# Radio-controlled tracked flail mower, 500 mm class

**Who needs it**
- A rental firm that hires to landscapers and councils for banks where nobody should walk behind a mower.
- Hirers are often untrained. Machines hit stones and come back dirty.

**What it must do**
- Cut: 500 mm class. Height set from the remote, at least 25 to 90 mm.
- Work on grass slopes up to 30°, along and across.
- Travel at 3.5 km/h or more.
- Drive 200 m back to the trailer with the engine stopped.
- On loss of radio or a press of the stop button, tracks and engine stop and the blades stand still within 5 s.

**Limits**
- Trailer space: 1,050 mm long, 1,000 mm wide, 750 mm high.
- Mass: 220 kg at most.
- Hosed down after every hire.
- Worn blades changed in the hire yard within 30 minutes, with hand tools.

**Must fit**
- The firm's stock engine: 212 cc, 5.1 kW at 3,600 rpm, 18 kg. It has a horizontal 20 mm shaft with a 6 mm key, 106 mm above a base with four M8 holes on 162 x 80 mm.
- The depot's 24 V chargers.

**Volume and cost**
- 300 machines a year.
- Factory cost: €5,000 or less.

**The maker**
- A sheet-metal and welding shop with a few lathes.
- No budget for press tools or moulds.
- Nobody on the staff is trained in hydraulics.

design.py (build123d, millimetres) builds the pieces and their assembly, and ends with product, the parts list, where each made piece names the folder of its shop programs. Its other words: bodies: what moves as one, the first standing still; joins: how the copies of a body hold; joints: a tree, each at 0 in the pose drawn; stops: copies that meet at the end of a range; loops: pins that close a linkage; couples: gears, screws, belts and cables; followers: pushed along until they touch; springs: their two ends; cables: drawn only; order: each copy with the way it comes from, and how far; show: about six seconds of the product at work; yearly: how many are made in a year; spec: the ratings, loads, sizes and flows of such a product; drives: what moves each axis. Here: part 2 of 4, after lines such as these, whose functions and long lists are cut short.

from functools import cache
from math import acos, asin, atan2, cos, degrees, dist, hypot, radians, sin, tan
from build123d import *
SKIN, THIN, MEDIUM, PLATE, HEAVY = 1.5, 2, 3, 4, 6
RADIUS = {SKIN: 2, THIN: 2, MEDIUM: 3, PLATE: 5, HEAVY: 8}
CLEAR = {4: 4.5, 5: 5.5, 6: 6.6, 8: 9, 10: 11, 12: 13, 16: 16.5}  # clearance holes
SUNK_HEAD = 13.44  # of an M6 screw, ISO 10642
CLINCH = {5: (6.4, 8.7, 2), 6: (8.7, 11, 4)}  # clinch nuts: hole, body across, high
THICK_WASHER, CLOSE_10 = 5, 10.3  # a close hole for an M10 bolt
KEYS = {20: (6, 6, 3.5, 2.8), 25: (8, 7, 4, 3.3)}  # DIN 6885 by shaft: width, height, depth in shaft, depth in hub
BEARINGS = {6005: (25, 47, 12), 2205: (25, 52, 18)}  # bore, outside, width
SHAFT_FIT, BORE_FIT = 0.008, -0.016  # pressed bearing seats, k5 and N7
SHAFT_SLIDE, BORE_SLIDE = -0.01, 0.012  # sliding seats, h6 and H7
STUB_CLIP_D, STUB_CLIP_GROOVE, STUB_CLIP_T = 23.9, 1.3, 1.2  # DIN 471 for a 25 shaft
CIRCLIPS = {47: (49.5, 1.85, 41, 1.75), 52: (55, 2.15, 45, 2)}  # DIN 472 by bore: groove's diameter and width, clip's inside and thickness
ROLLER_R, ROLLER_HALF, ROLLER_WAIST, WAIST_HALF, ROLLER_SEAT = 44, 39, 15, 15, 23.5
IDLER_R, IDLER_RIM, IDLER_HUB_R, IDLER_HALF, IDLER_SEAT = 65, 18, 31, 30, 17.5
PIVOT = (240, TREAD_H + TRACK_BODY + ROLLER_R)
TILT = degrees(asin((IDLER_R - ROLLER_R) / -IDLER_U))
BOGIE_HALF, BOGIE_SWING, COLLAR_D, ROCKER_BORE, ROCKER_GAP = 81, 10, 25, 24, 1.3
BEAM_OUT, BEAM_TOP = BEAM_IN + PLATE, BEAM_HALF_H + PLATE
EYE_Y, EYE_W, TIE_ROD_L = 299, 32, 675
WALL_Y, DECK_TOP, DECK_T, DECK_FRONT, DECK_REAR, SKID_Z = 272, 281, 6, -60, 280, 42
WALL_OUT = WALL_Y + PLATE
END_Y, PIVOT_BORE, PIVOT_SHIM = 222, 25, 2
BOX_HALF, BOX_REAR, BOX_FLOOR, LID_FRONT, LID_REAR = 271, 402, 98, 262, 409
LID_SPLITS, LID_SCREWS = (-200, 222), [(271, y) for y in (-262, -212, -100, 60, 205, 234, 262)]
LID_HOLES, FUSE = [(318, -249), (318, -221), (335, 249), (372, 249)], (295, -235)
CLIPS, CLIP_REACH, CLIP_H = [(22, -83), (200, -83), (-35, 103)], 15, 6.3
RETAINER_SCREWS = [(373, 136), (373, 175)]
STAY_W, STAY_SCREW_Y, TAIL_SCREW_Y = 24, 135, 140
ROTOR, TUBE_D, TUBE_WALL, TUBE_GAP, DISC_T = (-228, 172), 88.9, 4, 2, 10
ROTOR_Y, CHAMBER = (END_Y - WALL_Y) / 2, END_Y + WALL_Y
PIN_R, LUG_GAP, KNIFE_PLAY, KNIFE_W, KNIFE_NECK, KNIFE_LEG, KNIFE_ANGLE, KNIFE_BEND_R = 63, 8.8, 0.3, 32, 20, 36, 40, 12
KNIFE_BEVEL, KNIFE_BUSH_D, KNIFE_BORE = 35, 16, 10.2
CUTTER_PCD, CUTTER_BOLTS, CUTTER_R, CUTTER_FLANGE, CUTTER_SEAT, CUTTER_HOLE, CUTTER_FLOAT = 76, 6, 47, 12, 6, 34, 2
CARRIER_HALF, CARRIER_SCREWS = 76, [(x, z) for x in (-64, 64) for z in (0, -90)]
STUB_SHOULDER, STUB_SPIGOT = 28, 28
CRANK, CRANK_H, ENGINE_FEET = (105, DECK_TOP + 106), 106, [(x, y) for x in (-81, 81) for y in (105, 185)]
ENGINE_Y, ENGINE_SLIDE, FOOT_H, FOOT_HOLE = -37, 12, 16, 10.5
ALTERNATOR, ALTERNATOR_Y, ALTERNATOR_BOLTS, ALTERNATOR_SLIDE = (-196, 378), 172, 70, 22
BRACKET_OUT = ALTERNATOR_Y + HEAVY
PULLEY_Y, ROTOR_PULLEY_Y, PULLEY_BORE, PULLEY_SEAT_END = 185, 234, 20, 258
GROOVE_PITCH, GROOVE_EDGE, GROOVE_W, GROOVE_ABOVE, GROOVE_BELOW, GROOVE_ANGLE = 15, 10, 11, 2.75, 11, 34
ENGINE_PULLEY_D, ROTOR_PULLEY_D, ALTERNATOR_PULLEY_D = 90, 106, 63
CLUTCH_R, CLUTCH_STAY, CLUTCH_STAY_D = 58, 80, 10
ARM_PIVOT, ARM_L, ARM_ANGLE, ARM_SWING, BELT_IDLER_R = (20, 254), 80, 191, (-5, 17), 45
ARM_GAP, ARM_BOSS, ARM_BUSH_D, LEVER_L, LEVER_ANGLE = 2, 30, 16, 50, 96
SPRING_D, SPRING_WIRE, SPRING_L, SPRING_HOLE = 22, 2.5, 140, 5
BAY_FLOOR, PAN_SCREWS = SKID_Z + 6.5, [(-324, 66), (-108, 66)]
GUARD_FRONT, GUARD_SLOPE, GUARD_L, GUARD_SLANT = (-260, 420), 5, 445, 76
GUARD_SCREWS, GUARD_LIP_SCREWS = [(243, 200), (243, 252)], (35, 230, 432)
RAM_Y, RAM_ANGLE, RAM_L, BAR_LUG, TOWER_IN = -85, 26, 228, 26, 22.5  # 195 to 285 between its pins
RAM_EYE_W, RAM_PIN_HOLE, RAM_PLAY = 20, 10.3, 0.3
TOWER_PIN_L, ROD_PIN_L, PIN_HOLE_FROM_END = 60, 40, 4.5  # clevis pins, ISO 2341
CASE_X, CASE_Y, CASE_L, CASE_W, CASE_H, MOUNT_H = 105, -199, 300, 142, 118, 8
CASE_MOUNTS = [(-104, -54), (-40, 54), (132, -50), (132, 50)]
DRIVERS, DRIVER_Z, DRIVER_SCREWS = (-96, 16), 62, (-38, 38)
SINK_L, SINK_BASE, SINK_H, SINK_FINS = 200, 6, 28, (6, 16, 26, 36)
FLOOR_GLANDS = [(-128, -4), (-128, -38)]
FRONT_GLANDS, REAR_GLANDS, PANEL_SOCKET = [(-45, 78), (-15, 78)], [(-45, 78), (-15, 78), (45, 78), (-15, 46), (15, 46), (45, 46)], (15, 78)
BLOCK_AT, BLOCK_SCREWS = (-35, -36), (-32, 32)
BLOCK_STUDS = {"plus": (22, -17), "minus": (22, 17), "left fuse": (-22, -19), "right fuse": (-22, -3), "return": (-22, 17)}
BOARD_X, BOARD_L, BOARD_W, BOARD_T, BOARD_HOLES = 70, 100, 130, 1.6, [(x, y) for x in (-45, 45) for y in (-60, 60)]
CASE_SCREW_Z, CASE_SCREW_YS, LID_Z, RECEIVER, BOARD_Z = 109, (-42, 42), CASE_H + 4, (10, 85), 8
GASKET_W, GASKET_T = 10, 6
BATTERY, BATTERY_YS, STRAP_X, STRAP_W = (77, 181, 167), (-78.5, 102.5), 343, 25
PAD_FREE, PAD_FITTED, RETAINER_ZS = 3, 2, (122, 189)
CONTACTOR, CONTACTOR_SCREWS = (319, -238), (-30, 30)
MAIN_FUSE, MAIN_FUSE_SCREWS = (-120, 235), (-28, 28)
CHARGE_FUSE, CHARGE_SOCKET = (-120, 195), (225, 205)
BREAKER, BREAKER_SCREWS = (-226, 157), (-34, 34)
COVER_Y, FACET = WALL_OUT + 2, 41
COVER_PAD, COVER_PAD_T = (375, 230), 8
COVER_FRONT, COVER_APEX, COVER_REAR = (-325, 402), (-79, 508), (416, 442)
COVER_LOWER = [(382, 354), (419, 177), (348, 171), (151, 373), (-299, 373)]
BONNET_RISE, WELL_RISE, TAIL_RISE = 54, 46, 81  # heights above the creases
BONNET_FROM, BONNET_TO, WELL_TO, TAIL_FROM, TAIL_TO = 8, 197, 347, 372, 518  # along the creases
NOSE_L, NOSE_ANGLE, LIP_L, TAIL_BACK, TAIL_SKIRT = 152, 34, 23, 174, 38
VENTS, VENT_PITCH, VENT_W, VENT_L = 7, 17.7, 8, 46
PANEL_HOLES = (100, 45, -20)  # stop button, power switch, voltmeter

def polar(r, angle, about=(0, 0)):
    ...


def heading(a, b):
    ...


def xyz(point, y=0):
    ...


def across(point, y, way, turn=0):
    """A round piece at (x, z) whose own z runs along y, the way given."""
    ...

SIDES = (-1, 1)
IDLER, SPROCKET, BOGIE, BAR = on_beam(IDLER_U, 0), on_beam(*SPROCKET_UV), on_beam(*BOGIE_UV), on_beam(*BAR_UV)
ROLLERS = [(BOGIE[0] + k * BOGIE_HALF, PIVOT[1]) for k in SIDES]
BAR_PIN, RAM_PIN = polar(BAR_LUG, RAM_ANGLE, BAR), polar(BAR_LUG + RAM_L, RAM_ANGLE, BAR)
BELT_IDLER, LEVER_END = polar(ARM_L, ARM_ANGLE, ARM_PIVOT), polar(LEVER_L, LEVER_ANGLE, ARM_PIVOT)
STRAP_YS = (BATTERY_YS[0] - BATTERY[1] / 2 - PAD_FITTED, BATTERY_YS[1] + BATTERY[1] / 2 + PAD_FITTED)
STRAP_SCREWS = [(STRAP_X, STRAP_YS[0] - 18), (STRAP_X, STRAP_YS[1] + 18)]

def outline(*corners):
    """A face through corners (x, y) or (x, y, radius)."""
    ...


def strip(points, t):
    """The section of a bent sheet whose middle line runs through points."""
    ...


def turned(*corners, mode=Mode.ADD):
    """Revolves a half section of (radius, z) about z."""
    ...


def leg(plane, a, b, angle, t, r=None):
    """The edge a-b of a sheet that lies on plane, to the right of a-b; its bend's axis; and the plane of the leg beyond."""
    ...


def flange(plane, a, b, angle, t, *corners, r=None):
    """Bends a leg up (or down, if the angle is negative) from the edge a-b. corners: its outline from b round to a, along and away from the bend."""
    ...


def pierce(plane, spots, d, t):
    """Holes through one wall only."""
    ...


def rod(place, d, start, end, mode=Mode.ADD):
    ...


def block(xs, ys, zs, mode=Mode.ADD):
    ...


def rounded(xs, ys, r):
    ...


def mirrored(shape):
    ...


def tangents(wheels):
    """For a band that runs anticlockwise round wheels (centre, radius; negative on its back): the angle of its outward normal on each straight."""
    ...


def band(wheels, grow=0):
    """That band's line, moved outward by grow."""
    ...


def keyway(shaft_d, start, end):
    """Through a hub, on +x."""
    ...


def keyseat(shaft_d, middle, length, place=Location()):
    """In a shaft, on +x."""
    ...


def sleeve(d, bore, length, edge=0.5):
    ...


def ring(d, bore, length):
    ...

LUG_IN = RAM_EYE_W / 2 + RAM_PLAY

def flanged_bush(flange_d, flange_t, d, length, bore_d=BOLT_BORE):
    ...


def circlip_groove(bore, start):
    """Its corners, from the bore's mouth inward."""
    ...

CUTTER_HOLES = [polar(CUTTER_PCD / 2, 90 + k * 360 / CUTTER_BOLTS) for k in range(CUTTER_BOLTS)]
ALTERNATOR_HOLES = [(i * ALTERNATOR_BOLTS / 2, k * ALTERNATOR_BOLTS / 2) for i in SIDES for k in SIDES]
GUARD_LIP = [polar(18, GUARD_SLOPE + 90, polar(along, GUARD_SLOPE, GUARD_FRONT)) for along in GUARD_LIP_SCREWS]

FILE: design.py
def make_battery_box():
    """Drawn on its rear wall, seen from inside: x across, y up, z forward."""
    bend = RADIUS[THIN] + THIN
    half, low, depth = BOX_HALF - bend, BOX_FLOOR + bend, BOX_REAR - DECK_REAR - bend
    height = DECK_TOP - low
    with BuildPart() as box:
        with BuildSketch():
            add(outline((-half, low), (half, low), (half, DECK_TOP), (-half, DECK_TOP)))
            with Locations((-BREAKER[0], BREAKER[1])):
                Rectangle(37, 51, mode=Mode.SUBTRACT)
                with Locations(*[(0, k) for k in BREAKER_SCREWS]):
                    Circle(CLEAR[4] / 2, mode=Mode.SUBTRACT)
            with Locations((-CHARGE_SOCKET[0], CHARGE_SOCKET[1])):
                Circle(8.2, mode=Mode.SUBTRACT)
            with Locations(*[(k - y, z) for y, z in (MAIN_FUSE, CHARGE_FUSE) for k in MAIN_FUSE_SCREWS]):
                Circle(CLEAR[4] / 2, mode=Mode.SUBTRACT)
        extrude(amount=THIN)
        floor = flange(Plane.XY, (half, low), (-half, low), 90, THIN, (2 * half + 1.7, 4), (2 * half + 1.7, depth), (-1.7, depth), (-1.7, 4))
        spot = lambda x, y: (half + y, BOX_REAR - bend - x)
        pierce(floor, [spot(*s) for s in STRAP_SCREWS], CLEAR[6], THIN)
        pierce(floor, [spot(CONTACTOR[0] + k, CONTACTOR[1]) for k in CONTACTOR_SCREWS], CLEAR[5], THIN)
        right = flange(Plane.XY, (-half, low), (-half, DECK_TOP), 90, THIN, (height, depth), (-1.8, depth), (-1.8, 4))
        left = flange(Plane.XY, (half, DECK_TOP), (half, low), 90, THIN, (height + 1.8, 4), (height + 1.8, depth), (0, depth))
        pierce(right, [(z - low, BOX_REAR - bend - x) for x, z in RETAINER_SCREWS], CLEAR[6], THIN)
        pierce(left, [(DECK_TOP - z, BOX_REAR - bend - x) for x, z in RETAINER_SCREWS], CLEAR[6], THIN)
    return box.part


def make_bulkhead():
    with BuildPart() as plate:
        extrude(outline((-WALL_Y, BOX_FLOOR), (WALL_Y, BOX_FLOOR), (WALL_Y, DECK_TOP - DECK_T), (-WALL_Y, DECK_TOP - DECK_T)), THIN)
    return plate.part


def make_breaker_guard():
    with BuildPart() as guard:
        extrude(strip([(-205, 102), (-166, 102), (-166, 163), (-205, 163)], MEDIUM), 57)
    return guard.part


def make_battery_retainer():
    x, y = DECK_REAR + BATTERY[0] + PAD_FITTED + THIN / 2, BOX_HALF - 1.5 * THIN
    with BuildPart() as retainer:
        extrude(Pos(0, 0, RETAINER_ZS[0]) * strip([(386, -y), (x, -y), (x, y), (386, y)], THIN), RETAINER_ZS[1] - RETAINER_ZS[0])
        for point in RETAINER_SCREWS:
            rod(across(point, 0, 1), CLINCH[6][0], -WALL_OUT, WALL_OUT, Mode.SUBTRACT)
    return retainer.part


def make_battery_strap():
    (left, right), low, high = STRAP_YS, THIN / 2, BATTERY[2] + PAD_FITTED + THIN / 2
    with BuildPart() as strap:
        section = strip([(left - 30, low), (left - low, low), (left - low, high), (right + low, high), (right + low, low), (right + 30, low)], THIN)
        extrude(Plane.YZ * section, STRAP_W / 2, both=True)
        pierce(Plane.XY, [(0, y) for _, y in STRAP_SCREWS], CLEAR[6], THIN)
    return strap.part


def lid_strip(left, right):
    """The cables pass the two narrow lids, so that the middle one comes off the batteries without them."""
    rear = LID_REAR - RADIUS[THIN] - THIN
    with BuildPart() as lid:
        with BuildSketch():
            add(outline((LID_FRONT, left, 3), (rear, left), (rear, right), (LID_FRONT, right, 3)))
            for spots, d in ((LID_SCREWS, CLEAR[6]), (LID_HOLES, 18), ([FUSE], 12.3)):
                for x, y in spots:
                    if left < y < right:
                        with Locations((x, y)):
                            Circle(d / 2, mode=Mode.SUBTRACT)
        extrude(amount=THIN)
        flange(Plane.XY, (rear, right), (rear, left), -90, THIN, (right - left, 11, 2), (0, 11, 2))
    return lid.part


def make_left_lid():
    return lid_strip(-WALL_OUT, LID_SPLITS[0] - 1)


def make_battery_lid():
    return lid_strip(*LID_SPLITS)


def make_right_lid():
    return lid_strip(LID_SPLITS[1] + 1, WALL_OUT)


def make_belt_guard():
    """Drawn in side view, following the right wall's top edge. Front, top and back fold inboard to the alternator bracket, and shut the belts in."""
    r, lap, front_l = RADIUS[THIN], 1.4, 52
    depth, low = WALL_Y - r - BRACKET_OUT, DECK_TOP + THIN + r - (2 * r + THIN) * cos(radians(GUARD_SLANT))
    nose, back = polar(front_l, -90, GUARD_FRONT), polar(GUARD_L, GUARD_SLOPE, GUARD_FRONT)
    back_l = (back[1] - low) / sin(radians(GUARD_SLANT))
    heel = polar(back_l, -GUARD_SLANT, back)
    on_leg = lambda plane, x, y, z: tuple(plane.to_local_coords(Vector(x, z, WALL_Y + THIN - y)))[:2]
    with BuildPart() as guard:
        extrude(outline(nose, GUARD_FRONT, back, heel, (-59, low, 3), (-78, 321, 10), (-153, nose[1], 10)), THIN)
        flange(Plane.XY, nose, GUARD_FRONT, 90, THIN, (front_l + lap, 3), (front_l + lap, depth - 1), (-63, depth - 1), (-63, 50), (-55, 50), (-55, 1))
        top = flange(Plane.XY, GUARD_FRONT, back, 90, THIN, (GUARD_L + lap, 3), (GUARD_L + lap, depth - 7), (GUARD_L, depth - r - THIN), (0, depth - r - THIN), (-lap, depth - 7), (-lap, 3))
        lip = flange(top, (0, depth - r - THIN), (GUARD_L, depth - r - THIN), -90, THIN, (GUARD_L, 21, 4), (0, 21, 4))
        pierce(lip, [on_leg(lip, x, BRACKET_OUT, z) for x, z in GUARD_LIP], CLEAR[6], THIN)
        rear = flange(Plane.XY, back, heel, 90, THIN, (back_l, depth - 1), (-lap, depth - 1), (-lap, 3))
        foot = flange(rear, (back_l, depth - 4), (back_l, 4), -GUARD_SLANT, THIN, (depth - 8, 24, 4), (0, 24, 4))
        pierce(foot, [on_leg(foot, x, y, DECK_TOP) for x, y in GUARD_SCREWS], CLEAR[6], THIN)
    return guard.part


# ---------------------------------------------------------------- rotor

CUTTER_BORE, CUTTER_OUTSIDE, CUTTER_BEARING_W = BEARINGS[2205]
HOUSING_AT = CHAMBER / 2 + PLATE  # the housings' backs, from the rotor's middle
TUBE_L = 2 * (HOUSING_AT - CUTTER_FLANGE - TUBE_GAP)
BEARING_SEATS = (CUTTER_SEAT + CUTTER_FLOAT, CUTTER_SEAT)  # the left bearing floats; the right one lies between shoulder and circlip
STUB_AT = [HOUSING_AT - seat - CUTTER_BEARING_W for seat in BEARING_SEATS]  # the stubs' shoulders
STUB_PULLEY = ROTOR_PULLEY_Y - ROTOR_Y - STUB_AT[1]
STUB_END, PLAIN_END = PULLEY_SEAT_END - 0.5 - ROTOR_Y - STUB_AT[1], CUTTER_BEARING_W + 4
STUB_KEY, PULLEY_KEY_L, CRANK_KEY_L, END_TAP = (STUB_PULLEY + STUB_END + 0.5) / 2, 18, 70, 22


def make_rotor_tube():
    return ring(TUBE_D, TUBE_D - 2 * TUBE_WALL, TUBE_L)


def make_rotor_disc():
    return ring(TUBE_D - 2 * TUBE_WALL - 0.4, STUB_SPIGOT + 0.3, DISC_T)


def stub(*outer_end):
    root, r = -STUB_SHOULDER - DISC_T - 6, STUB_SPIGOT / 2
    turned((0, root), (r - 1, root), (r, root + 1), (r, -STUB_SHOULDER), (16, -STUB_SHOULDER), (16, 0), ((CUTTER_BORE + SHAFT_FIT) / 2, 0), *outer_end)


def make_plain_stub():
    r, floor, groove = (CUTTER_BORE + SHAFT_FIT) / 2, STUB_CLIP_D / 2, (CUTTER_BEARING_W, CUTTER_BEARING_W + STUB_CLIP_GROOVE)
    with BuildPart() as shaft:
        stub((r, groove[0]), (floor, groove[0]), (floor, groove[1]), (r, groove[1]), (r, PLAIN_END - 0.8), (r - 0.8, PLAIN_END), (0, PLAIN_END))
    return shaft.part


def make_driven_stub():
    """The end bolt draws pulley, spacer and inner ring against its shoulder."""
    r, seat, step = (CUTTER_BORE + SHAFT_FIT) / 2, (PULLEY_BORE - 0.03) / 2, STUB_PULLEY - 0.5
    with BuildPart() as shaft:
        stub((r, CUTTER_BEARING_W), (r - 0.05, CUTTER_BEARING_W + 1), (r - 0.05, step - 0.5), (r - 0.55, step), (seat, step), (seat, STUB_END - 0.8), (seat - 0.8, STUB_END),
             (4, STUB_END), (4, STUB_END - END_TAP), (0, STUB_END - END_TAP))
        keyseat(PULLEY_BORE, STUB_KEY, PULLEY_KEY_L)
    return shaft.part


def make_rotor_spacer():
    return sleeve(CUTTER_HOLE - 2, CUTTER_BORE, STUB_PULLEY - CUTTER_BEARING_W)


def make_rotor_lug():
    """Two of these clamp a hard bush, and a pair of knives swings on that; so only knives and bush wear."""
    with BuildPart() as lug:
        with BuildSketch():
            add(Face(Wire(band([((PIN_R, 0), 16), ((20, 0), 20)]))))
            Circle(TUBE_D / 2, mode=Mode.SUBTRACT)
            with Locations((PIN_R, 0)):
                Circle(CLOSE_10 / 2, mode=Mode.SUBTRACT)
        extrude(amount=PLATE)
    return lug.part


KNIFE_BEND = (Plane.XY, (KNIFE_NECK, KNIFE_W / 2), (KNIFE_NECK, -KNIFE_W / 2), KNIFE_ANGLE, PLATE)
KNIFE_EDGE_FROM = 6


def knife_blank():
    half = KNIFE_W / 2
    with BuildPart() as knife:
        with BuildSketch():
            add(outline((-half, -half, half), (KNIFE_NECK, -half), (KNIFE_NECK, half), (-half, half, half)))
            Circle((KNIFE_BUSH_D + 0.4) / 2, mode=Mode.SUBTRACT)
        extrude(amount=PLATE)
        flange(*KNIFE_BEND, (KNIFE_W, KNIFE_LEG), (0, KNIFE_LEG), r=KNIFE_BEND_R)
    return knife.part


def make_knife():
    """Both edges of the leg are bevelled, so one knife serves left and right and can be turned round."""
    blade, run = leg(*KNIFE_BEND, KNIFE_BEND_R)[2], PLATE / tan(radians(KNIFE_BEVEL))
    with BuildPart() as knife:
        add(knife_blank())
        for edge, way in ((0, 1), (KNIFE_W, -1)):
            wedge = Plane.XZ.offset(-KNIFE_EDGE_FROM) * outline((edge, 0), (edge + way * run, PLATE), (edge, PLATE))
            extrude(blade * wedge, KNIFE_LEG, dir=blade.y_dir, mode=Mode.SUBTRACT)
    return knife.part


def make_knife_bush():
    return sleeve(KNIFE_BUSH_D, KNIFE_BORE, LUG_GAP, 0.3)


def make_rotor_housing():
    seat, groove = (CUTTER_OUTSIDE + BORE_SLIDE) / 2, CUTTER_SEAT + CUTTER_BEARING_W
    end = groove + 7
    with BuildPart() as housing:
        turned((CUTTER_HOLE / 2, 0), (CUTTER_R - 1, 0), (CUTTER_R, 1), (CUTTER_R, CUTTER_FLANGE - 1), (CUTTER_R - 1, CUTTER_FLANGE), (33, CUTTER_FLANGE), (33, end - 1), (32, end),
               (seat + 0.5, end), (seat, end - 0.5), *circlip_groove(CUTTER_OUTSIDE, groove), (seat, CUTTER_SEAT), (23.5, CUTTER_SEAT), (23.5, 4), (CUTTER_HOLE / 2, 4))
        with Locations(*CUTTER_HOLES):  # M6
            Hole(3)
    return housing.part


def carrier_blank():
    low, half = BAY_FLOOR - 2 - ROTOR[1], CARRIER_HALF
    with BuildPart() as blank:
        with BuildSketch():
            add(outline((-half, low, 6), (half, low, 6), (half, 20, 15), (36, 58, 15), (-36, 58, 15), (-half, 20, 15)))
            Circle(CUTTER_HOLE / 2 + 1, mode=Mode.SUBTRACT)
        extrude(amount=HEAVY)
    return blank.part


def make_rotor_carrier():
    """Carries a housing, and shuts the slot below it. Its four screws are drawn from within the hood, and the rotor drops out with bearings and pulley."""
    with BuildPart() as carrier:
        add(carrier_blank())
        with Locations(*CARRIER_SCREWS):  # M8
            Hole(4)
        with Locations(Plane.XY.offset(HEAVY)), Locations(*CUTTER_HOLES):
            CounterSinkHole(CLEAR[6] / 2, SUNK_HEAD / 2, counter_sink_angle=90)
    return carrier.part


# ---------------------------------------------------------------- belt drive

FLANK = tan(radians(GROOVE_ANGLE / 2))


def pulley_width(grooves):
    return 2 * GROOVE_EDGE + (grooves - 1) * GROOVE_PITCH


def pulley(datum_d, grooves, seat):
    r, width, bore = datum_d / 2, pulley_width(grooves), PULLEY_BORE / 2
    top, root = GROOVE_W / 2 + GROOVE_ABOVE * FLANK, GROOVE_W / 2 - GROOVE_BELOW * FLANK
    rim = [point for k in range(grooves) for z in [GROOVE_EDGE + k * GROOVE_PITCH]
           for point in ((r + GROOVE_ABOVE, z - top), (r - GROOVE_BELOW, z - root), (r - GROOVE_BELOW, z + root), (r + GROOVE_ABOVE, z + top))]
    recess = [(17, width), (17, seat)] if seat < width else []
    with BuildPart() as wheel:
        turned((bore + 0.5, 0), (r + GROOVE_ABOVE - 0.5, 0), (r + GROOVE_ABOVE, 0.5), *rim, (r + GROOVE_ABOVE, width - 0.5), (r + GROOVE_ABOVE - 0.5, width), *recess, (bore, seat), (bore, 0.5))
        keyway(PULLEY_BORE, 0, seat)
    return wheel.part


def make_engine_pulley():
    """Drives the alternator, whether the clutch is in or out."""
    return pulley(ENGINE_PULLEY_D, 1, pulley_width(1))


def make_rotor_pulley():
    return pulley(ROTOR_PULLEY_D, 2, PULLEY_SEAT_END - ROTOR_PULLEY_Y)


def make_alternator_pulley():
    return pulley(ALTERNATOR_PULLEY_D, 1, pulley_width(1))


CLUTCH_L = ROTOR_PULLEY_Y - PULLEY_Y - pulley_width(1)  # from its hub's end to its pulley, which is z = 0


def make_clutch_field():
    """Coil and brake; the fork of its arm lies loosely on the clutch stay."""
    with BuildPart() as field:
        turned((17.2, 2 - CLUTCH_L), (CLUTCH_R, 2 - CLUTCH_L, 2), (CLUTCH_R, -2), (CLUTCH_R - 2, -2), (CLUTCH_R - 2, -12), (17.2, -12))
        with BuildSketch(Plane.XY.offset(4 - CLUTCH_L)):
            add(rounded((-CLUTCH_STAY - ENGINE_SLIDE - 8, -40), (-15, 15), 4))
            with Locations((-CLUTCH_STAY - ENGINE_SLIDE, 0)):
                SlotCenterToCenter(4 * ENGINE_SLIDE, CLUTCH_STAY_D + 1, mode=Mode.SUBTRACT)
        extrude(amount=PLATE)
    return field.part


def make_clutch_pulley():
    """Hub, rotor, armature and pulley, drawn engaged as one"""
    with BuildPart() as wheel:
        add(pulley(ENGINE_PULLEY_D, 2, PULLEY_SEAT_END - ROTOR_PULLEY_Y))
        turned((PULLEY_BORE / 2, -CLUTCH_L), (20, -CLUTCH_L), (20, 1.7 - CLUTCH_L), (17, 1.7 - CLUTCH_L), (17, -11.5), (CLUTCH_R - 3, -11.5), (CLUTCH_R - 3, -1), (30, -1), (30, 1), (PULLEY_BORE / 2, 1))
        keyway(PULLEY_BORE, -CLUTCH_L, 2)
    return wheel.part


def v_belt(wheels):
    path = Wire(band(wheels))
    start, angle = wheels[0], tangents(wheels)[-1]
    top, root = GROOVE_W / 2 + GROOVE_ABOVE * FLANK, GROOVE_W / 2 - (8 - GROOVE_ABOVE) * FLANK
    section = Plane.XZ * outline((GROOVE_ABOVE, -top), (GROOVE_ABOVE, top), (GROOVE_ABOVE - 8, root), (GROOVE_ABOVE - 8, -root))
    with BuildPart() as belt:
        sweep(Location(polar(start[1], angle, start[0]), angle) * section, path)
    return belt.part


def make_rotor_belt():
    return v_belt([(CRANK, ENGINE_PULLEY_D / 2), (ROTOR, ROTOR_PULLEY_D / 2), (BELT_IDLER, -BELT_IDLER_R - GROOVE_ABOVE)])


def make_alternator_belt():
    return v_belt([(CRANK, ENGINE_PULLEY_D / 2), (ALTERNATOR, ALTERNATOR_PULLEY_D / 2)])


IDLER_HUB_Y, IDLER_HUB_L = ROTOR_PULLEY_Y - 1, 37


def make_belt_idler():
    with BuildPart() as wheel:
        turned((12.1, 2), (BELT_IDLER_R, 2, 1), (BELT_IDLER_R, 35, 1), (12.1, 35))
    return wheel.part


def make_belt_idler_hub():
    with BuildPart() as hub:
        turned((5, 0), (15, 0), (15, 1.8), (12, 1.8), (12, 35.2), (14, 35.2), (14, IDLER_HUB_L), (0, IDLER_HUB_L), (0, 24), (5, 24))
    return hub.part


def make_idler_arm():
    """A bell crank: the spring pulls its lever back, and that lifts the idler into the belts' slack side."""
    with BuildPart() as arm:
        with BuildSketch():
            for end, r, hole in ((polar(ARM_L, ARM_ANGLE), 12, CLOSE_10), (polar(LEVER_L, LEVER_ANGLE), 8, SPRING_HOLE)):
                add(Face(Wire(band([((0, 0), 17), (end, r)]))))
                with Locations(end):
                    Circle(hole / 2, mode=Mode.SUBTRACT)
            Circle(ARM_BUSH_D / 2 + 3.15, mode=Mode.SUBTRACT)
        extrude(amount=HEAVY / 2, both=True)
    return arm.part


def make_arm_boss():
    return sleeve(ARM_BUSH_D + 6, ARM_BUSH_D + 0.1, ARM_BOSS)


ARM_BUSH_L = ARM_GAP + ARM_BOSS + 0.2


def make_arm_bush():
    return flanged_bush(26, ARM_GAP - 0.1, ARM_BUSH_D - 0.03, ARM_BUSH_L, KNIFE_BORE)


def make_idler_spacer():
    return sleeve(ARM_BUSH_D, KNIFE_BORE, IDLER_HUB_Y - END_Y + ARM_GAP, 0.3)


def make_idler_spring():
    """Along z, from inside one eye to inside the other."""
    r = (SPRING_D - SPRING_WIRE) / 2
    eye = r - SPRING_WIRE / 2
    with BuildPart() as spring:
        turned((eye, 2 * eye), (SPRING_D / 2, 2 * eye), (SPRING_D / 2, SPRING_L - 2 * eye), (eye, SPRING_L - 2 * eye))
        for z, way in ((eye, 1), (SPRING_L - eye, -1)):
            with Locations((0, 0, z)):
                Torus(r, SPRING_WIRE / 2, rotation=(90, 0, 0))
            block((-r, r), (-1, 1), (z + way * (eye + 0.3), z + way * (eye + 2.2)))
    return spring.part


def keyed_shaft(inner_end, end, key_l):
    """A shaft along z whose pulley's shoulder lies at z = 0, tapped M8."""
    r = (PULLEY_BORE - 0.03) / 2
    with BuildPart() as shaft:
        turned((0, inner_end), (16, inner_end), (16, inner_end + 12), (12.5, inner_end + 12), (12.5, 0), (r, 0), (r, end - 1.3), (r - 0.8, end - 0.5), (4, end - 0.5), (4, end - END_TAP), (0, end - END_TAP))
        keyseat(PULLEY_BORE, end / 2, key_l)
    return shaft.part


def make_crankshaft():
    return keyed_shaft(79 + ENGINE_Y - PULLEY_Y, PULLEY_SEAT_END - PULLEY_Y, CRANK_KEY_L)


def make_alternator_shaft():
    return keyed_shaft(ALTERNATOR_Y - 95 - PULLEY_Y, pulley_width(1), PULLEY_KEY_L)


def make_alternator():
    with BuildPart() as case:
        turned((0, -132), (48, -132, 6), (54, -108), (62, -108, 3), (62, -72), (58, -72), (58, -40), (62, -40), (62, 0, 4), (12.6, 0), (12.6, -82.8), (16.2, -82.8), (16.2, -95.2), (0, -95.2))
        with Locations((0, 0, -90), (0, 0, -22)), PolarLocations(62, 16):
            Box(8, 7, 22, mode=Mode.SUBTRACT)
        block((-16, 16), (-12, 12), (-146, -130))  # socket
        with Locations(*ALTERNATOR_HOLES):
            Hole(4, 18)
    return case.part


# ---------------------------------------------------------------- engine, 212 cc; x and z from its crankshaft, y from ENGINE_Y

ALONG_Y = Rot(-90, 0, 0)
CYLINDER = Plane((0, 140, 0), x_dir=(0, 1, 0), z_dir=xyz(polar(1, 155)))
CLEANER, TANK, TANK_SEAM, MUFFLER = (-162, -30), (24, 65), 153, (-158, 125)
FILLER, FILLER_TOP, BOWL_FOOT, BOWL_TOP, CLEANER_TOP = (41, 45), 228, 113, 177, 229


def tapered(centre, *rows):
    """Lofts rounded rectangles (z, length, width, corner radius), straight from row to row."""
    loft([Pos(*centre, z) * rounded((-a / 2, a / 2), (-b / 2, b / 2), r) for z, a, b, r in rows], ruled=True)


def make_engine():
    with BuildPart() as engine:
        extrude(Plane.XZ.offset(-70) * outline((-69, -98), (62, -98), (92, 20, 40), (55, 83, 25), (-80, 83, 25)), -136)
        extrude(Pos(0, 0, -CRANK_H) * rounded((-96, 96), (88, 202), 10), FOOT_H)
        rod(ALONG_Y, 70, 206, 212)
        with Locations(CYLINDER):
            with Locations((0, 0, 130)):
                Box(78, 72, 140)
            with Locations(*[(0, 0, 100 + 9 * k) for k in range(10)]):
                Box(112, 100, 3)
        extrude(CYLINDER.offset(200) * rounded((-42, 42), (-36, 36), 16), 22, taper=12)  # rocker cover
        rod(Pos(112, 0, -32) * ALONG_Y, 58, 72, 182)  # starter
        rod(Pos(108, 0, 10) * ALONG_Y, 34, 110, 176)
        block((70, 112), (72, 92), (-48, -16))
        rod(Pos(-160, 0, 72) * ALONG_Y, 34, -40, 104)  # carburettor and elbow
        rod(Pos(-160, 30, 0), 44, 28, 70)
        rod(Pos(-160, 0, 72) * ALONG_Y, 24, 100, 130)
        rod(Pos(*CLEANER), 38, 60, BOWL_FOOT)
        rod(Pos(-140, 170, 0), 28, 70, 125)  # exhaust port
        rod(ALONG_Y, 25.2, 90, 212, Mode.SUBTRACT)
        rod(ALONG_Y, 32.4, 78.8, 91.2, Mode.SUBTRACT)
        for spot in ENGINE_FEET:
            rod(Pos(*spot), FOOT_HOLE, -CRANK_H, FOOT_H - CRANK_H, Mode.SUBTRACT)
    return engine.part


def make_engine_shroud():
    with BuildPart() as shroud:
        extrude(Plane.XZ.offset(-14) * Face(Wire(band([((0, -8), 90), ((-98, 35), 34)]))), -56)
        fillet(shroud.edges().group_by(Axis.Y)[0], 10)
        extrude(Plane.XZ.offset(-14) * Face(Wire.make_circle(78)), 52, taper=12)  # recoil starter
        with Locations(Plane.XZ.offset(38)), PolarLocations(52, 18):
            Box(22, 6, 10, mode=Mode.SUBTRACT)
        rod(Pos(-62, -16, 0), 14, 10, 70)
        rod(Pos(-62, -16, 72) * Rot(0, 90, 0), 18, -30, 30)
        block((70, 150), (20, 26), (20, 70))  # key box bracket
        extrude(Plane.XZ.offset(-17) * outline((-92, 55), (-72, 55), (-72, 134, 2), (-76, 134), (-76, 150, 2), (-81, 150, 2), (-81, 136), (-92, 136, 2)), -3)  # throttle lever and its stop screw
        rod(Pos(-88, 18.5, 0), 6, 134, 142)
    return shroud.part


def make_fuel_tank():
    with BuildPart() as tank:
        tapered(TANK, (TANK_SEAM, 184, 232, 26), (222, 150, 204, 24))
        fillet(tank.edges().group_by(Axis.Z)[-1], 9)
        tapered(TANK, (83, 164, 214, 24), (TANK_SEAM, 184, 232, 26))
        tapered(TANK, (TANK_SEAM - 3, 202, 250, 32), (TANK_SEAM, 202, 250, 32))
        with Locations(*[(TANK[0] + 72, TANK[1] + 48 * k, 222) for k in (-1.5, -0.5, 0.5, 1.5)]):  # swages in the rear shoulder
            Cylinder(4, 44, rotation=(0, 105, 0), mode=Mode.SUBTRACT)
        rod(Pos(*FILLER), 72, 220, 222, Mode.SUBTRACT)
        rod(Pos(*FILLER), 46, 220, FILLER_TOP)
    return tank.part


def make_tank_cap():
    with BuildPart() as cap:
        turned((0, 0), (30, 0), (30, 9, 3), (0, 12))
        with PolarLocations(32, 12):
            Hole(4)
    return cap.part


def make_cleaner_bowl():
    with BuildPart() as bowl:
        tapered(CLEANER, (BOWL_FOOT, 118, 90, 30), (BOWL_TOP, 128, 100, 34))
        with Locations(*[(CLEANER[0] + x, CLEANER[1] + side * 51, 145) for x in (-21, 21) for side in SIDES]):
            Cylinder(5, 70, mode=Mode.SUBTRACT)
    return bowl.part


def make_cleaner_lid():
    with BuildPart() as lid:
        tapered(CLEANER, (BOWL_TOP, 140, 112, 38), (194, 140, 112, 38))
        tapered(CLEANER, (194, 136, 108, 36), (211, 135, 107, 36), (219, 126, 98, 33), (226, 110, 82, 28), (CLEANER_TOP, 94, 66, 24))
        with Locations((*CLEANER, CLEANER_TOP)):  # bead round the knob
            Torus(29, 1.2)
    return lid.part


def make_cleaner_nut():
    with BuildPart() as nut:
        turned((0, 0), (26, 0), (25, 3), (6, 4), (4, 13, 2), (0, 13))
        extrude(Plane.YZ * outline((-16, 13, 3), (-5, 2), (5, 2), (16, 13, 3), (0, 8)), 1.5, both=True)
    return nut.part


def make_muffler():
    x, y = MUFFLER
    with BuildPart() as guard:
        extrude(Plane.XZ.offset(-y) * outline((x - 77, 125, 8), (x + 80, 125, 8), (x + 76, 238, 20), (x, 249, 300), (x - 76, 238, 22)), 75, both=True)
        fillet([e for e in guard.edges() if abs(abs(e.center().Y - y) - 75) < 1e-6], 7)
        for k in SIDES:
            rod(Pos(x + 29 * k, y), 28, 232, 250, Mode.SUBTRACT)
        with Locations(*[(x + 18 * k, y - 75, 212) for k in range(-3, 4)]):
            Box(7, 6, 30, mode=Mode.SUBTRACT)
        with Locations(*[(x + 14 * k, y - 74, 240 - 4 * (k - 2) ** 2 / 2) for k in range(2, 6)]):  # flutes round the corner
            Cylinder(4, 34, rotation=(-45, 0, 0), mode=Mode.SUBTRACT)
        with Locations((x - 42, y - 58, 244), (x - 31, y - 56, 246)):
            Box(7, 12, 8, mode=Mode.SUBTRACT)
    return guard.part


def make_key_box():
    with BuildPart() as box:
        tapered((153, -14), (50, 42, 68, 6), (120, 42, 68, 6), (131, 32, 56, 5))
        extrude(Plane.XZ.offset(44) * outline((118, 104), (134, 96), (134, 118), (124, 118)), -30)
        extrude(Plane.XZ.offset(48) * rounded((138, 168), (58, 116), 4), -1.5, mode=Mode.SUBTRACT)
    return box.part


# ---------------------------------------------------------------- lift actuator; x runs from its rear eye to its rod


def make_actuator():
    along, half, nose = Rot(0, 90, 0), RAM_EYE_W / 2, 175
    with BuildPart() as case:
        rod(ALONG_Y, 24, -half, half)
        block((0, 16), (-half, half), (-10, 10))
        extrude(Plane.YZ.offset(14) * rounded((-21, 21), (-21, 62), 18), 38)
        rod(along, 36, 52, nose)
        rod(Pos(0, 0, 40) * along, 39, 52, 140)
        rod(along, RAM_EYE_W + 0.2, 40, nose, Mode.SUBTRACT)
        rod(ALONG_Y, 10.2, -half, half, Mode.SUBTRACT)
    return case.part


def make_actuator_rod():
    with BuildPart() as ram:
        rod(Rot(0, 90, 0), RAM_EYE_W, 75, RAM_L + 10)
        rod(Pos(RAM_L, 0) * ALONG_Y, 10.2, -RAM_EYE_W, RAM_EYE_W, Mode.SUBTRACT)
    return ram.part


def make_actuator_spacer():
    return sleeve(16, RAM_PIN_HOLE, TOWER_IN - LUG_IN)


# ---------------------------------------------------------------- electrics

CASE_BEND = RADIUS[SKIN] + SKIN


def tray(length, width, height):
    """A floor with four walls, by its outside sizes. Gives the walls' planes (front, right, rear, left), x from their middle."""
    a, b, h, lap = length / 2 - CASE_BEND, width / 2 - CASE_BEND, height - CASE_BEND, RADIUS[SKIN] - 0.2
    corners, ends = [(-a, -b), (-a, b), (a, b), (a, -b)], []
    extrude(outline(*corners), SKIN)
    for start, end in zip(corners, corners[1:] + corners[:1]):
        run = dist(start, end)
        wall = flange(Plane.XY, start, end, 90, SKIN, (run + lap, 3), (run + lap, h), (-lap, h), (-lap, 3))
        ends.append(wall.shift_origin(wall.from_local_coords((run / 2, 0))))
    return ends


def make_control_box():
    """Its four corners are welded tight and ground, which is not drawn"""
    with BuildPart() as box:
        front, inboard, rear, _ = tray(CASE_L, CASE_W, CASE_H)
        pierce(inboard, [(x + k, DRIVER_Z - CASE_BEND) for x in DRIVERS for k in DRIVER_SCREWS], CLEAR[4], SKIN)
        for wall, way, glands in ((front, 1, FRONT_GLANDS), (rear, -1, [*REAR_GLANDS, PANEL_SOCKET])):
            pierce(wall, [(way * y, z - CASE_BEND) for y, z in glands], 16.4, SKIN)
            pierce(wall, [(y, CASE_SCREW_Z - CASE_BEND) for y in CASE_SCREW_YS], CLINCH[5][0], SKIN)
        pierce(Plane.XY, FLOOR_GLANDS, 20.4, SKIN)
        pierce(Plane.XY, CASE_MOUNTS, CLEAR[6], SKIN)
        pierce(Plane.XY, [(BLOCK_AT[0] + k, BLOCK_AT[1]) for k in BLOCK_SCREWS], CLEAR[4], SKIN)
        pierce(Plane.XY, [(BOARD_X + x, y) for x, y in BOARD_HOLES], 4.2, SKIN)
    return box.part


def make_control_lid():
    """Drawn open side up. It laps the walls, and its screws hold it down on the gasket."""
    with BuildPart() as lid:
        for wall in tray(CASE_L + 2 * SKIN + 0.2, CASE_W + 2 * SKIN + 1, 23)[::2]:
            pierce(wall, [(y, LID_Z + SKIN - CASE_SCREW_Z - CASE_BEND) for y in CASE_SCREW_YS], CLEAR[5], SKIN)
    return lid.part


def make_lid_gasket():
    """Drawn at its free thickness, of which the walls' rim takes a third."""
    with BuildPart() as gasket:
        with BuildSketch():
            Rectangle(CASE_L, CASE_W)
            Rectangle(CASE_L - 2 * GASKET_W, CASE_W - 2 * GASKET_W, mode=Mode.SUBTRACT)
        extrude(amount=-GASKET_T)
        fillet(gasket.faces().sort_by(Axis.Z)[-1].outer_wire().edges(), RADIUS[SKIN])
    return gasket.part


SINK_HALF = SINK_FINS[-1] + 1
SINK_SECTION = [(SINK_HALF, 0), *[corner for x in (*SINK_FINS[::-1], *[-x for x in SINK_FINS]) for corner in ((x + 1, SINK_BASE), (x + 1, SINK_H), (x - 1, SINK_H), (x - 1, SINK_BASE))][1:-1], (-SINK_HALF, 0)]
SINK_X = sum(DRIVERS) / 2
SINK_HOLES = [x + k - SINK_X for x in DRIVERS for k in DRIVER_SCREWS]


def make_heat_sink():
    """Outside the box, back to back with the drivers, in the air that the engine's fan draws."""
    with BuildPart() as sink:
        extrude(outline(*SINK_SECTION), SINK_L / 2, both=True)
        pierce(Plane.XZ.offset(-SINK_BASE), [(0, z) for z in SINK_HOLES], CLEAR[4], SINK_BASE)
    return sink.part


def make_control_board():
    with BuildPart() as board:
        with BuildSketch():
            RectangleRounded(BOARD_L, BOARD_W, 2)
            with Locations(*BOARD_HOLES):
                Circle(1.6, mode=Mode.SUBTRACT)
        extrude(amount=BOARD_T)
    return board.part

def make_motor_driver():
    with BuildPart() as driver:
        block((-46, 46), (-31, 31), (0, 30))
        for x in (-39, 39):  # sockets: motor in front, supply and signals behind
            block((x - 6, x + 6), (-20, 20), (30, 50))
        for x in DRIVER_SCREWS:
            rod(Pos(x, 0), 4, 0, 10, Mode.SUBTRACT)
    return driver.part


def make_terminal_block():
    with BuildPart() as bus:
        block((-38, 38), (-28, 28), (0, 14))
        block((-30, 30), (5.5, 8.5), (14, 28))
        for name, spot in BLOCK_STUDS.items():
            rod(Pos(*spot), 9, 14, 26)
            if "fuse" in name:
                block((-14, 14), (spot[1] - 6, spot[1] + 6), (14, 21))
        for x in BLOCK_SCREWS:
            rod(Pos(x, 0), 4, 0, 10, Mode.SUBTRACT)
    return bus.part


def make_receiver():
    with BuildPart() as receiver:
        block((-24, 24), (-14, 14), (0, 15))
    return receiver.part


def make_aerial():
    """z is its screw's axis, and y points up."""
    with BuildPart() as aerial:
        extrude(rounded((-10, 10), (-9, 30), 3), THIN)
        block((-8, 8), (14, 30), (0, 16))
        rod(Pos(0, 0, 8) * ALONG_Y, 9, 30, 104)
        rod(Pos(), CLEAR[6], 0, THIN, Mode.SUBTRACT)
    return aerial.part


def make_panel_socket():
    with BuildPart() as part:
        turned((0, -14), (6, -14), (6, -8), (8, -8), (8, 0), (11, 0), (11, 3), (7, 3), (7, 12), (0, 12))
    return part.part


def make_panel_plug():
    with BuildPart() as part:
        turned((7, 3), (10.5, 3), (10.5, 16), (9, 16), (9, 34), (5, 42), (0, 42), (0, 13), (7, 13))
    return part.part


def make_charge_cap():
    """Keeps the hose out of the charging socket; the cord that holds it is not drawn."""
    with BuildPart() as part:
        turned((7, 3), (10.5, 3), (10.5, 15), (9.5, 16), (0, 16), (0, 13), (7, 13))
    return part.part


def make_main_fuse():
    with BuildPart() as holder:
        extrude(rounded((-35, 35), (-13, 13), 4), -22)
        for x in MAIN_FUSE_SCREWS:
            rod(Pos(x, 0), 4, 0, -10, Mode.SUBTRACT)
    return holder.part


def make_cover_pad():
    """Drawn at its free thickness; the cover's skirt springs over it by 1, and so cannot drum."""
    with BuildPart() as pad:
        block((-STRAP_W / 2, STRAP_W / 2), (-30, 30), (0, COVER_PAD_T))
    return pad.part


def make_battery():
    length, width, height = BATTERY
    with BuildPart() as battery:
        extrude(rounded((-length / 2, length / 2), (-width / 2, width / 2), 3), height)
        chamfer(battery.edges().group_by(Axis.Z)[-1], 1.5)
        for side in SIDES:  # terminal bolts
            rod(Pos(-24, side * 77), 12, height, height + 7)
    return battery.part


def make_battery_pad():
    """Lines the strap; drawn at its free thickness, of which the batteries take a third."""
    (left, right), drop = STRAP_YS, -100
    with BuildPart() as pad:
        section = outline((left, drop), (left, 0, RADIUS[THIN]), (right, 0, RADIUS[THIN]), (right, drop), (right - PAD_FREE, drop), (right - PAD_FREE, -PAD_FREE), (left + PAD_FREE, -PAD_FREE), (left + PAD_FREE, drop))
        extrude(Plane.YZ * section, STRAP_W / 2, both=True)
    return pad.part


def make_retainer_pad():
    with BuildPart() as pad:
        block((-PAD_FREE, 0), STRAP_YS, (-STRAP_W / 2, STRAP_W / 2))
    return pad.part


def make_fuse_holder():
    with BuildPart() as holder:
        turned((0, -38), (5.5, -38), (5.5, -8), (6, -8), (6, 0), (8, 0), (8, 3), (6.5, 3), (6.5, 16, 1.5), (0, 16))
    return holder.part


def make_cable_clip():
    eye = Pos(0, 0, CLIP_H) * Rot(0, 90, 0)
    with BuildPart() as clip:
        rod(eye, 12.4, -6.5, 6.5)
        block((-6.5, 6.5), (0, CLIP_REACH + 7), (0, THIN))
        rod(eye, 8.2, -6.5, 6.5, Mode.SUBTRACT)
        rod(Pos(0, CLIP_REACH), 6.4, 0, THIN, Mode.SUBTRACT)
    return clip.part


def make_contactor():
    with BuildPart() as contactor:
        extrude(rounded((-37, 37), (-23, 23), 6), 9)
        turned((0, 9), (23, 9), (23, 58, 3), (0, 58))
        for y in (-12, 12):
            rod(Pos(0, y), 8, 58, 72)
        for x in CONTACTOR_SCREWS:
            rod(Pos(x, 0), 5, 0, 9, Mode.SUBTRACT)
    return contactor.part


TOGGLE_ROOT = outline((-20, 14), (2, 14), (0, 20), (-18, 20))


def make_breaker():
    """z points out of the rear wall's inner face, y up."""
    with BuildPart() as breaker:
        block((-20, 20), (-40, 40), (-34, 0))
        block((-18, 18), (-25, 25), (0, 20))
        extrude(Plane.YZ * TOGGLE_ROOT, 15, both=True, mode=Mode.SUBTRACT)
        for y in (-19, 19):  # the case's hollow rivets
            rod(Pos(0, y, 10) * Rot(0, 90, 0), 3, -18, 18, Mode.SUBTRACT)
        for y in BREAKER_SCREWS:
            rod(Pos(0, y), 4, -10, 0, Mode.SUBTRACT)
    return breaker.part


def make_breaker_toggle():
    with BuildPart() as toggle:
        extrude(Plane.YZ * outline((-18, 20), (0, 20), (-9, 27, 1), (-14, 27, 1)), 15, both=True)
        extrude(Plane.YZ * TOGGLE_ROOT, 15, both=True)
    return toggle.part


def panel_unit(head_d, head_h, body_l):
    """For a 22 mm panel hole; z = 0 is the panel's outer face."""
    with BuildPart() as unit:
        turned((0, -body_l), (9, -body_l), (9, -10), (11, -10), (11, 0), (14.5, 0), (14.5, 3), (11, 3), (11, head_h / 2), (head_d / 2, head_h / 2), (head_d / 2, head_h, 2), (0, head_h + 0.5))
    return unit.part


def make_stop_button():
    return panel_unit(40, 26, 42)


def make_power_switch():
    return panel_unit(19, 9, 34)


def make_voltmeter():
    return panel_unit(28, 9, 30)


def make_rubber_mount():
    with BuildPart() as mount:
        turned((0, -6), (3, -6), (3, 0), (10, 0), (10, MOUNT_H), (3, MOUNT_H), (3, MOUNT_H + 10), (0, MOUNT_H + 10))
    return mount.part


def make_grommet(t=THIN, hole=18):
    r = hole / 2
    with BuildPart() as grommet:
        turned((r - 3.5, -2), (r + 1.5, -2, 0.8), (r + 1.5, 0), (r, 0), (r, t), (r + 3, t), (r + 3, t + 2, 0.8), (r - 3.5, t + 2))
    return grommet.part


# ---------------------------------------------------------------- cover

FRONT_SLOPE, REAR_SLOPE = heading(COVER_FRONT, COVER_APEX), heading(COVER_APEX, COVER_REAR)
APEX_GAP = 1.5  # each bend stops short of the apex, where the facets are welded together


def slant(rise):
    """How far up a facet lies a point that stands this high above its crease."""
    return (rise - RADIUS[SKIN] * sin(radians(FACET))) / cos(radians(FACET))


def half_width(rise):
    """Of a panel that fits between the facets at this height."""
    return COVER_Y - RADIUS[SKIN] * (1 - cos(radians(FACET))) - slant(rise) * sin(radians(FACET))


def above_crease(start, slope, along, rise):
    return Pos(*xyz(polar(rise, slope + 90, polar(along, slope, start)))) * Rot(0, -slope, 0)


def make_left_cover_side():
    front_l = dist(COVER_FRONT, COVER_APEX) - APEX_GAP
    mitre = WELL_RISE * tan(radians((FRONT_SLOPE - REAR_SLOPE) / 2)) + APEX_GAP - 0.3
    step = BONNET_TO + (BONNET_RISE - WELL_RISE) / tan(radians(FRONT_SLOPE))
    bonnet, well, tail = slant(BONNET_RISE), slant(WELL_RISE), slant(TAIL_RISE)
    with BuildPart() as side:
        extrude(outline(COVER_FRONT, COVER_APEX, COVER_REAR, *[(*corner, 1.5) for corner in COVER_LOWER]), SKIN)
        front = flange(Plane.XY, COVER_FRONT, polar(front_l, FRONT_SLOPE, COVER_FRONT), -FACET, SKIN, (front_l + APEX_GAP, 2), (front_l + mitre, well), (step, well), (BONNET_TO, bonnet), (BONNET_FROM, bonnet))
        flange(Plane.XY, polar(APEX_GAP, REAR_SLOPE, COVER_APEX), COVER_REAR, -FACET, SKIN, (TAIL_TO - APEX_GAP, tail), (TAIL_FROM - APEX_GAP, tail), (WELL_TO - APEX_GAP, well), (-mitre, well), (-APEX_GAP, 2))
        with BuildSketch(front):
            with Locations(*[(14 + VENT_PITCH * k, slant(29)) for k in range(VENTS)]):
                SlotOverall(VENT_L, VENT_W, 78)
        extrude(amount=SKIN, mode=Mode.SUBTRACT)
    return side.part


def make_right_cover_side():
    return mirrored(make_left_cover_side())


BONNET = above_crease(COVER_FRONT, FRONT_SLOPE, BONNET_FROM, BONNET_RISE)
BONNET_HALF, BONNET_L = half_width(BONNET_RISE), BONNET_TO - BONNET_FROM
LIP_BEND = (Plane.XY, (BONNET_L, BONNET_HALF), (BONNET_L, -BONNET_HALF), -FRONT_SLOPE, SKIN)
LIP = (BONNET * leg(*LIP_BEND)[2].location).position
LIP_SCREW = STAY_W / 2


def make_bonnet():
    nose = BONNET_HALF - CASE_BEND
    with BuildPart() as bonnet:
        extrude(outline((0, -BONNET_HALF), (BONNET_L, -BONNET_HALF), (BONNET_L, BONNET_HALF), (0, BONNET_HALF)), SKIN)
        lip = flange(*LIP_BEND, (2 * BONNET_HALF, LIP_L), (0, LIP_L))
        pierce(lip, [(BONNET_HALF + side * STAY_SCREW_Y, LIP_SCREW) for side in SIDES], CLEAR[6], SKIN)
        front = flange(Plane.XY, (0, -nose), (0, nose), -NOSE_ANGLE, SKIN, (2 * nose, NOSE_L), (0, NOSE_L))
        cheek = NOSE_L - 4  # the cheeks end 5 deep, not in a point
        flange(front, (0, 4), (0, NOSE_L), -90, SKIN, (cheek, 3), (28, 17), (0, 4))
        flange(front, (2 * nose, NOSE_L), (2 * nose, 4), -90, SKIN, (cheek, 4), (cheek - 28, 17), (0, 3))
    return bonnet.part


TAIL = above_crease(COVER_APEX, REAR_SLOPE, TAIL_FROM + CASE_BEND, TAIL_RISE)
TAIL_HALF, TAIL_L = half_width(TAIL_RISE), TAIL_TO - TAIL_FROM - 2 * CASE_BEND - 1
BACK_ANGLE, BACK_HALF = 103, COVER_Y - 0.7
BACK_BEND = (Plane.XY, (TAIL_L, TAIL_HALF), (TAIL_L, -TAIL_HALF), -BACK_ANGLE, SKIN)
BACK = leg(*BACK_BEND)[2]
SKIRT_BEND = (BACK, (TAIL_HALF - BACK_HALF, TAIL_BACK), (TAIL_HALF + BACK_HALF, TAIL_BACK), BACK_ANGLE - REAR_SLOPE - 90, SKIN)
SKIRT = (TAIL * leg(*SKIRT_BEND)[2].location).position
SKIRT_SCREW = 24
PANEL_SPOTS = [(TAIL_HALF - y, 58) for y in PANEL_HOLES]


def make_cover_tail():
    left, right, flare = TAIL_HALF - BACK_HALF, TAIL_HALF + BACK_HALF, TAIL_RISE + 1
    with BuildPart() as tail:
        extrude(outline((0, -TAIL_HALF), (TAIL_L, -TAIL_HALF), (TAIL_L, TAIL_HALF), (0, TAIL_HALF)), SKIN)
        flange(Plane.XY, (0, -TAIL_HALF), (0, TAIL_HALF), -90, SKIN, (2 * TAIL_HALF, 70, 3), (0, 70, 3))
        flange(*BACK_BEND, (right, flare), (right, TAIL_BACK), (left, TAIL_BACK), (left, flare))
        pierce(BACK, PANEL_SPOTS, 22.3, SKIN)
        skirt = flange(*SKIRT_BEND, (2 * BACK_HALF, TAIL_SKIRT, 3), (0, TAIL_SKIRT, 3))
        pierce(skirt, [(BACK_HALF + side * TAIL_SCREW_Y, SKIRT_SCREW) for side in SIDES], CLEAR[6], SKIN)
    return tail.part


STAY_SCREW_X, REAR_STAY_SCREW = LIP.X + LIP_SCREW, SKIRT.Z - SKIRT_SCREW - DECK_TOP - THIN


def make_front_stay():
    """From the left wall to the alternator bracket."""
    left, right, z = PLATE / 2 - WALL_Y, ALTERNATOR_Y - PLATE / 2, LIP.Z - PLATE / 2
    with BuildPart() as stay:
        extrude(Plane.YZ * strip([(left, 332), (left, 440), (-200, z), (right, z), (right, 450)], PLATE), STAY_W / 2, both=True)
        pierce(Plane.XY.offset(LIP.Z - PLATE), [(0, side * STAY_SCREW_Y) for side in SIDES], CLINCH[6][0], PLATE)
    return stay.part


def make_rear_stay():
    with BuildPart() as stay:
        extrude(Plane.XZ * strip([(-40, PLATE / 2), (-PLATE / 2, PLATE / 2), (-PLATE / 2, REAR_STAY_SCREW + 12)], PLATE), STAY_W / 2, both=True)
        pierce(Plane.YZ.offset(-PLATE), [(0, REAR_STAY_SCREW)], CLINCH[6][0], PLATE)
    return stay.part


# ---------------------------------------------------------------- standard parts

HEX = {6: (10, 4, 5.2, 7), 8: (13, 5.3, 6.8, 9.2), 10: (16, 6.4, 8.4, 11.4), 12: (18, 7.5, 10.8, 14.4), 16: (24, 10, 14.8, 19.6)}  # across flats, head, nut, lock nut
BUTTON = {3: (5.7, 1.65, 2), 4: (7.6, 2.2, 2.5), 5: (9.5, 2.75, 3), 6: (10.5, 3.3, 4), 8: (14, 4.4, 5)}  # head across, high, key
WASHER = {6: (12, 6.4, 1.6), 8: (16, 8.4, 1.6), 10: (20, 10.5, 2), 12: (24, 13, 2.5), 16: (30, 17, 3)}


def hexagon(flats, low, high):
    r, edge = flats / 2, flats * 0.06
    with BuildPart() as nut:
        with BuildSketch(Plane.XY.offset(low)):
            RegularPolygon(r, 6, major_radius=False)
        extrude(amount=high - low)
        turned((0, low), (r - 0.01, low), (1.2 * r, low + 1.3 * edge), (1.2 * r, high - 1.3 * edge), (r - 0.01, high), (0, high), mode=Mode.INTERSECT)
    return nut.part


def shank(d, length):
    turned((0, 0), (d / 2, 0), (d / 2, 0.5 - length), (d / 2 - 0.5, -length), (0, -length))


def socket(key, top, depth):
    with BuildSketch(Plane.XY.offset(top)) as recess:
        RegularPolygon(key / 2, 6, major_radius=False)
    extrude(recess.sketch, -depth, mode=Mode.SUBTRACT)


@cache
def hex_bolt(d, length):
    with BuildPart() as bolt:
        add(hexagon(HEX[d][0], 0, HEX[d][1]))
        shank(d, length)
    return bolt.part


@cache
def button_screw(d, length):
    head, high, key = BUTTON[d]
    with BuildPart() as screw:
        turned((0, 0), (head / 2, 0), (head / 2, 0.15 * high), (0.38 * head, 0.68 * high), (0.22 * head, high), (0, high))
        shank(d, length)
        socket(key, high, 0.6 * high)
    return screw.part


def sunk_screw(length):
    with BuildPart() as screw:
        turned((0, 0), (SUNK_HEAD / 2, 0), (3, 3 - SUNK_HEAD / 2), (3, 0.5 - length), (2.5, -length), (0, -length))
        socket(4, 0, 2.5)
    return screw.part


@cache
def cap_screw(length):
    with BuildPart() as screw:
        turned((0, 0), (6.5, 0), (6.5, 7.2), (5.8, 8), (0, 8))
        shank(8, length)
        socket(6, 8, 4.4)
    return screw.part


@cache
def nut(d, high=None, flats=None):
    with BuildPart() as piece:
        add(hexagon(flats or HEX[d][0], 0, high or HEX[d][2]))
        Hole(d / 2)
    return piece.part


@cache
def lock_nut(d):
    flats, _, low, high = HEX[d]
    with BuildPart() as piece:
        add(hexagon(flats, 0, low))
        turned((0, low), (0.47 * flats, low), (0.4 * flats, high), (0, high))
        Hole(d / 2)
    return piece.part


@cache
def washer(d):
    return ring(*WASHER[d])


@cache
def bearing(number, outer):
    bore, outside, width = BEARINGS[number]
    split = bore + 0.32 * (outside - bore)
    return ring(outside, split + 0.4, width) if outer else ring(split, bore, width)


@cache
def key(shaft_d, length):
    width, height, _, _ = KEYS[shaft_d]
    with BuildPart() as piece:
        extrude(rounded((-length / 2, length / 2), (-width / 2, width / 2), width / 2), height)
    return piece.part


def make_castle_nut():
    with BuildPart() as piece:
        add(hexagon(24, 0, 13))
        rod(Pos(), 22, 13, 19)
        Hole(8)
        with Locations((0, 0, 16.2)), PolarLocations(0, 3, 30, 180):
            Box(30, 4.5, 6, mode=Mode.SUBTRACT)
    return piece.part


@cache
def split_pin(d, reach, eye_turn):
    """As set; reach: from its middle to its eye, which lies along a castle nut's slot (90) or flat round a clevis pin (0)."""
    with BuildPart() as pin:
        rod(Pos(), d - 0.3, -reach - 1, reach + 1.5)
        with Locations((0, 0, reach + 4)):
            Torus(2.6, 1, rotation=(90, eye_turn, 0))
        with BuildSketch(Plane.XZ):  # legs, bent apart round the nut or pin
            SlotArc(Edge.make_three_point_arc(*[polar(reach + 1, a) for a in (-135, -90, -45)]), 1.8)
        extrude(amount=d / 2 - 0.5, both=True)
    return pin.part


def clevis_pin(length):
    with BuildPart() as pin:
        turned((0, 4), (8, 4), (9, 3), (9, 0), (4.98, 0), (4.98, 2 - length), (4, -length), (0, -length))
        rod(Pos(0, 0, PIN_HOLE_FROM_END - length) * Rot(90, 0, 0), 3.2, -6, 6, Mode.SUBTRACT)
    return pin.part


def open_ring(outside, inside, t):
    with BuildPart() as clip:
        add(ring(outside, inside, t))
        block((0, outside), (-outside / 10, outside / 10), (0, t), Mode.SUBTRACT)
    return clip.part


def circlip(bore):
    groove_d, _, inside, t = CIRCLIPS[bore]
    return open_ring(groove_d, inside, t)


def make_tie_rod():
    with BuildPart() as bar:
        rod(Pos(), 16, -TIE_ROD_L, 0)
    return bar.part


def make_gland():
    with BuildPart() as gland:
        add(hexagon(19, 0, 3.5))
        turned((0, -8), (8, -8), (8, 0), (7.6, 0), (7.6, 5.5), (10.6, 5.5), (10.6, 19), (10, 20.5), (7.6, 25), (0, 25))
        Hole(5.3)
    return gland.part


def make_motor_gland():
    with BuildPart() as gland:
        add(hexagon(24, 0, 4))
        turned((0, -8), (10, -8), (10, 0), (9.5, 0), (9.5, 6), (13, 6), (13, 20), (9.5, 27), (0, 27))
        Hole(6.75)
    return gland.part


@cache
def clinch_nut(d):
    hole, body, high = CLINCH[d]
    with BuildPart() as piece:
        turned((d / 2, -0.9), (hole / 2, -0.9), (hole / 2, 0), (body / 2, 0), (body / 2, high), (d / 2, high))
    return piece.part


# ---------------------------------------------------------------- assembly; copies count from the left side to the right

WHEELS = [(IDLER, IDLER_SEAT), (PIVOT, ROLLER_SEAT), *[(roller, ROLLER_SEAT) for roller in ROLLERS]]
ROCKER_AT = BEAM_OUT + ROCKER_GAP
ENGINE = Pos(*xyz(CRANK, ENGINE_Y))
CASE = Pos(CASE_X, CASE_Y, DECK_TOP + MOUNT_H)
CASE_Z = DECK_TOP + MOUNT_H + SKIN
RAM_WAY = polar(1, heading(RAM_PIN, BAR))
RAM = Location(Plane(xyz(RAM_PIN, RAM_Y), x_dir=xyz(RAM_WAY), z_dir=(-RAM_WAY[1], 0, RAM_WAY[0])))
TOWER_PIN, ROD_PIN = across(RAM_PIN, RAM_Y - TOWER_IN - PLATE, -1), across(BAR_PIN, RAM_Y - LUG_IN - HEAVY, -1)
TO_REAR = xyz(polar(1, -TILT))
UP, DOWN, FORE, AFT, LEFT, RIGHT = (0, 0, 1), (0, 0, -1), (-1, 0, 0), (1, 0, 0), (0, -1, 0), (0, 1, 0)
FACING_FORE = Location(Plane((0, 0, 0), x_dir=LEFT, z_dir=FORE))
PULLEYS = [(CRANK, PULLEY_Y, PULLEY_SEAT_END), (ROTOR, ROTOR_PULLEY_Y, PULLEY_SEAT_END), (ALTERNATOR, PULLEY_Y, PULLEY_Y + pulley_width(1))]
CUTTER_ENDS = [across(ROTOR, ROTOR_Y + s * HOUSING_AT, -s, 90 + 90 * s) for s in SIDES]
CARRIERS = [across(ROTOR, ROTOR_Y + s * HOUSING_AT, s, 90 + 90 * s) for s in SIDES]
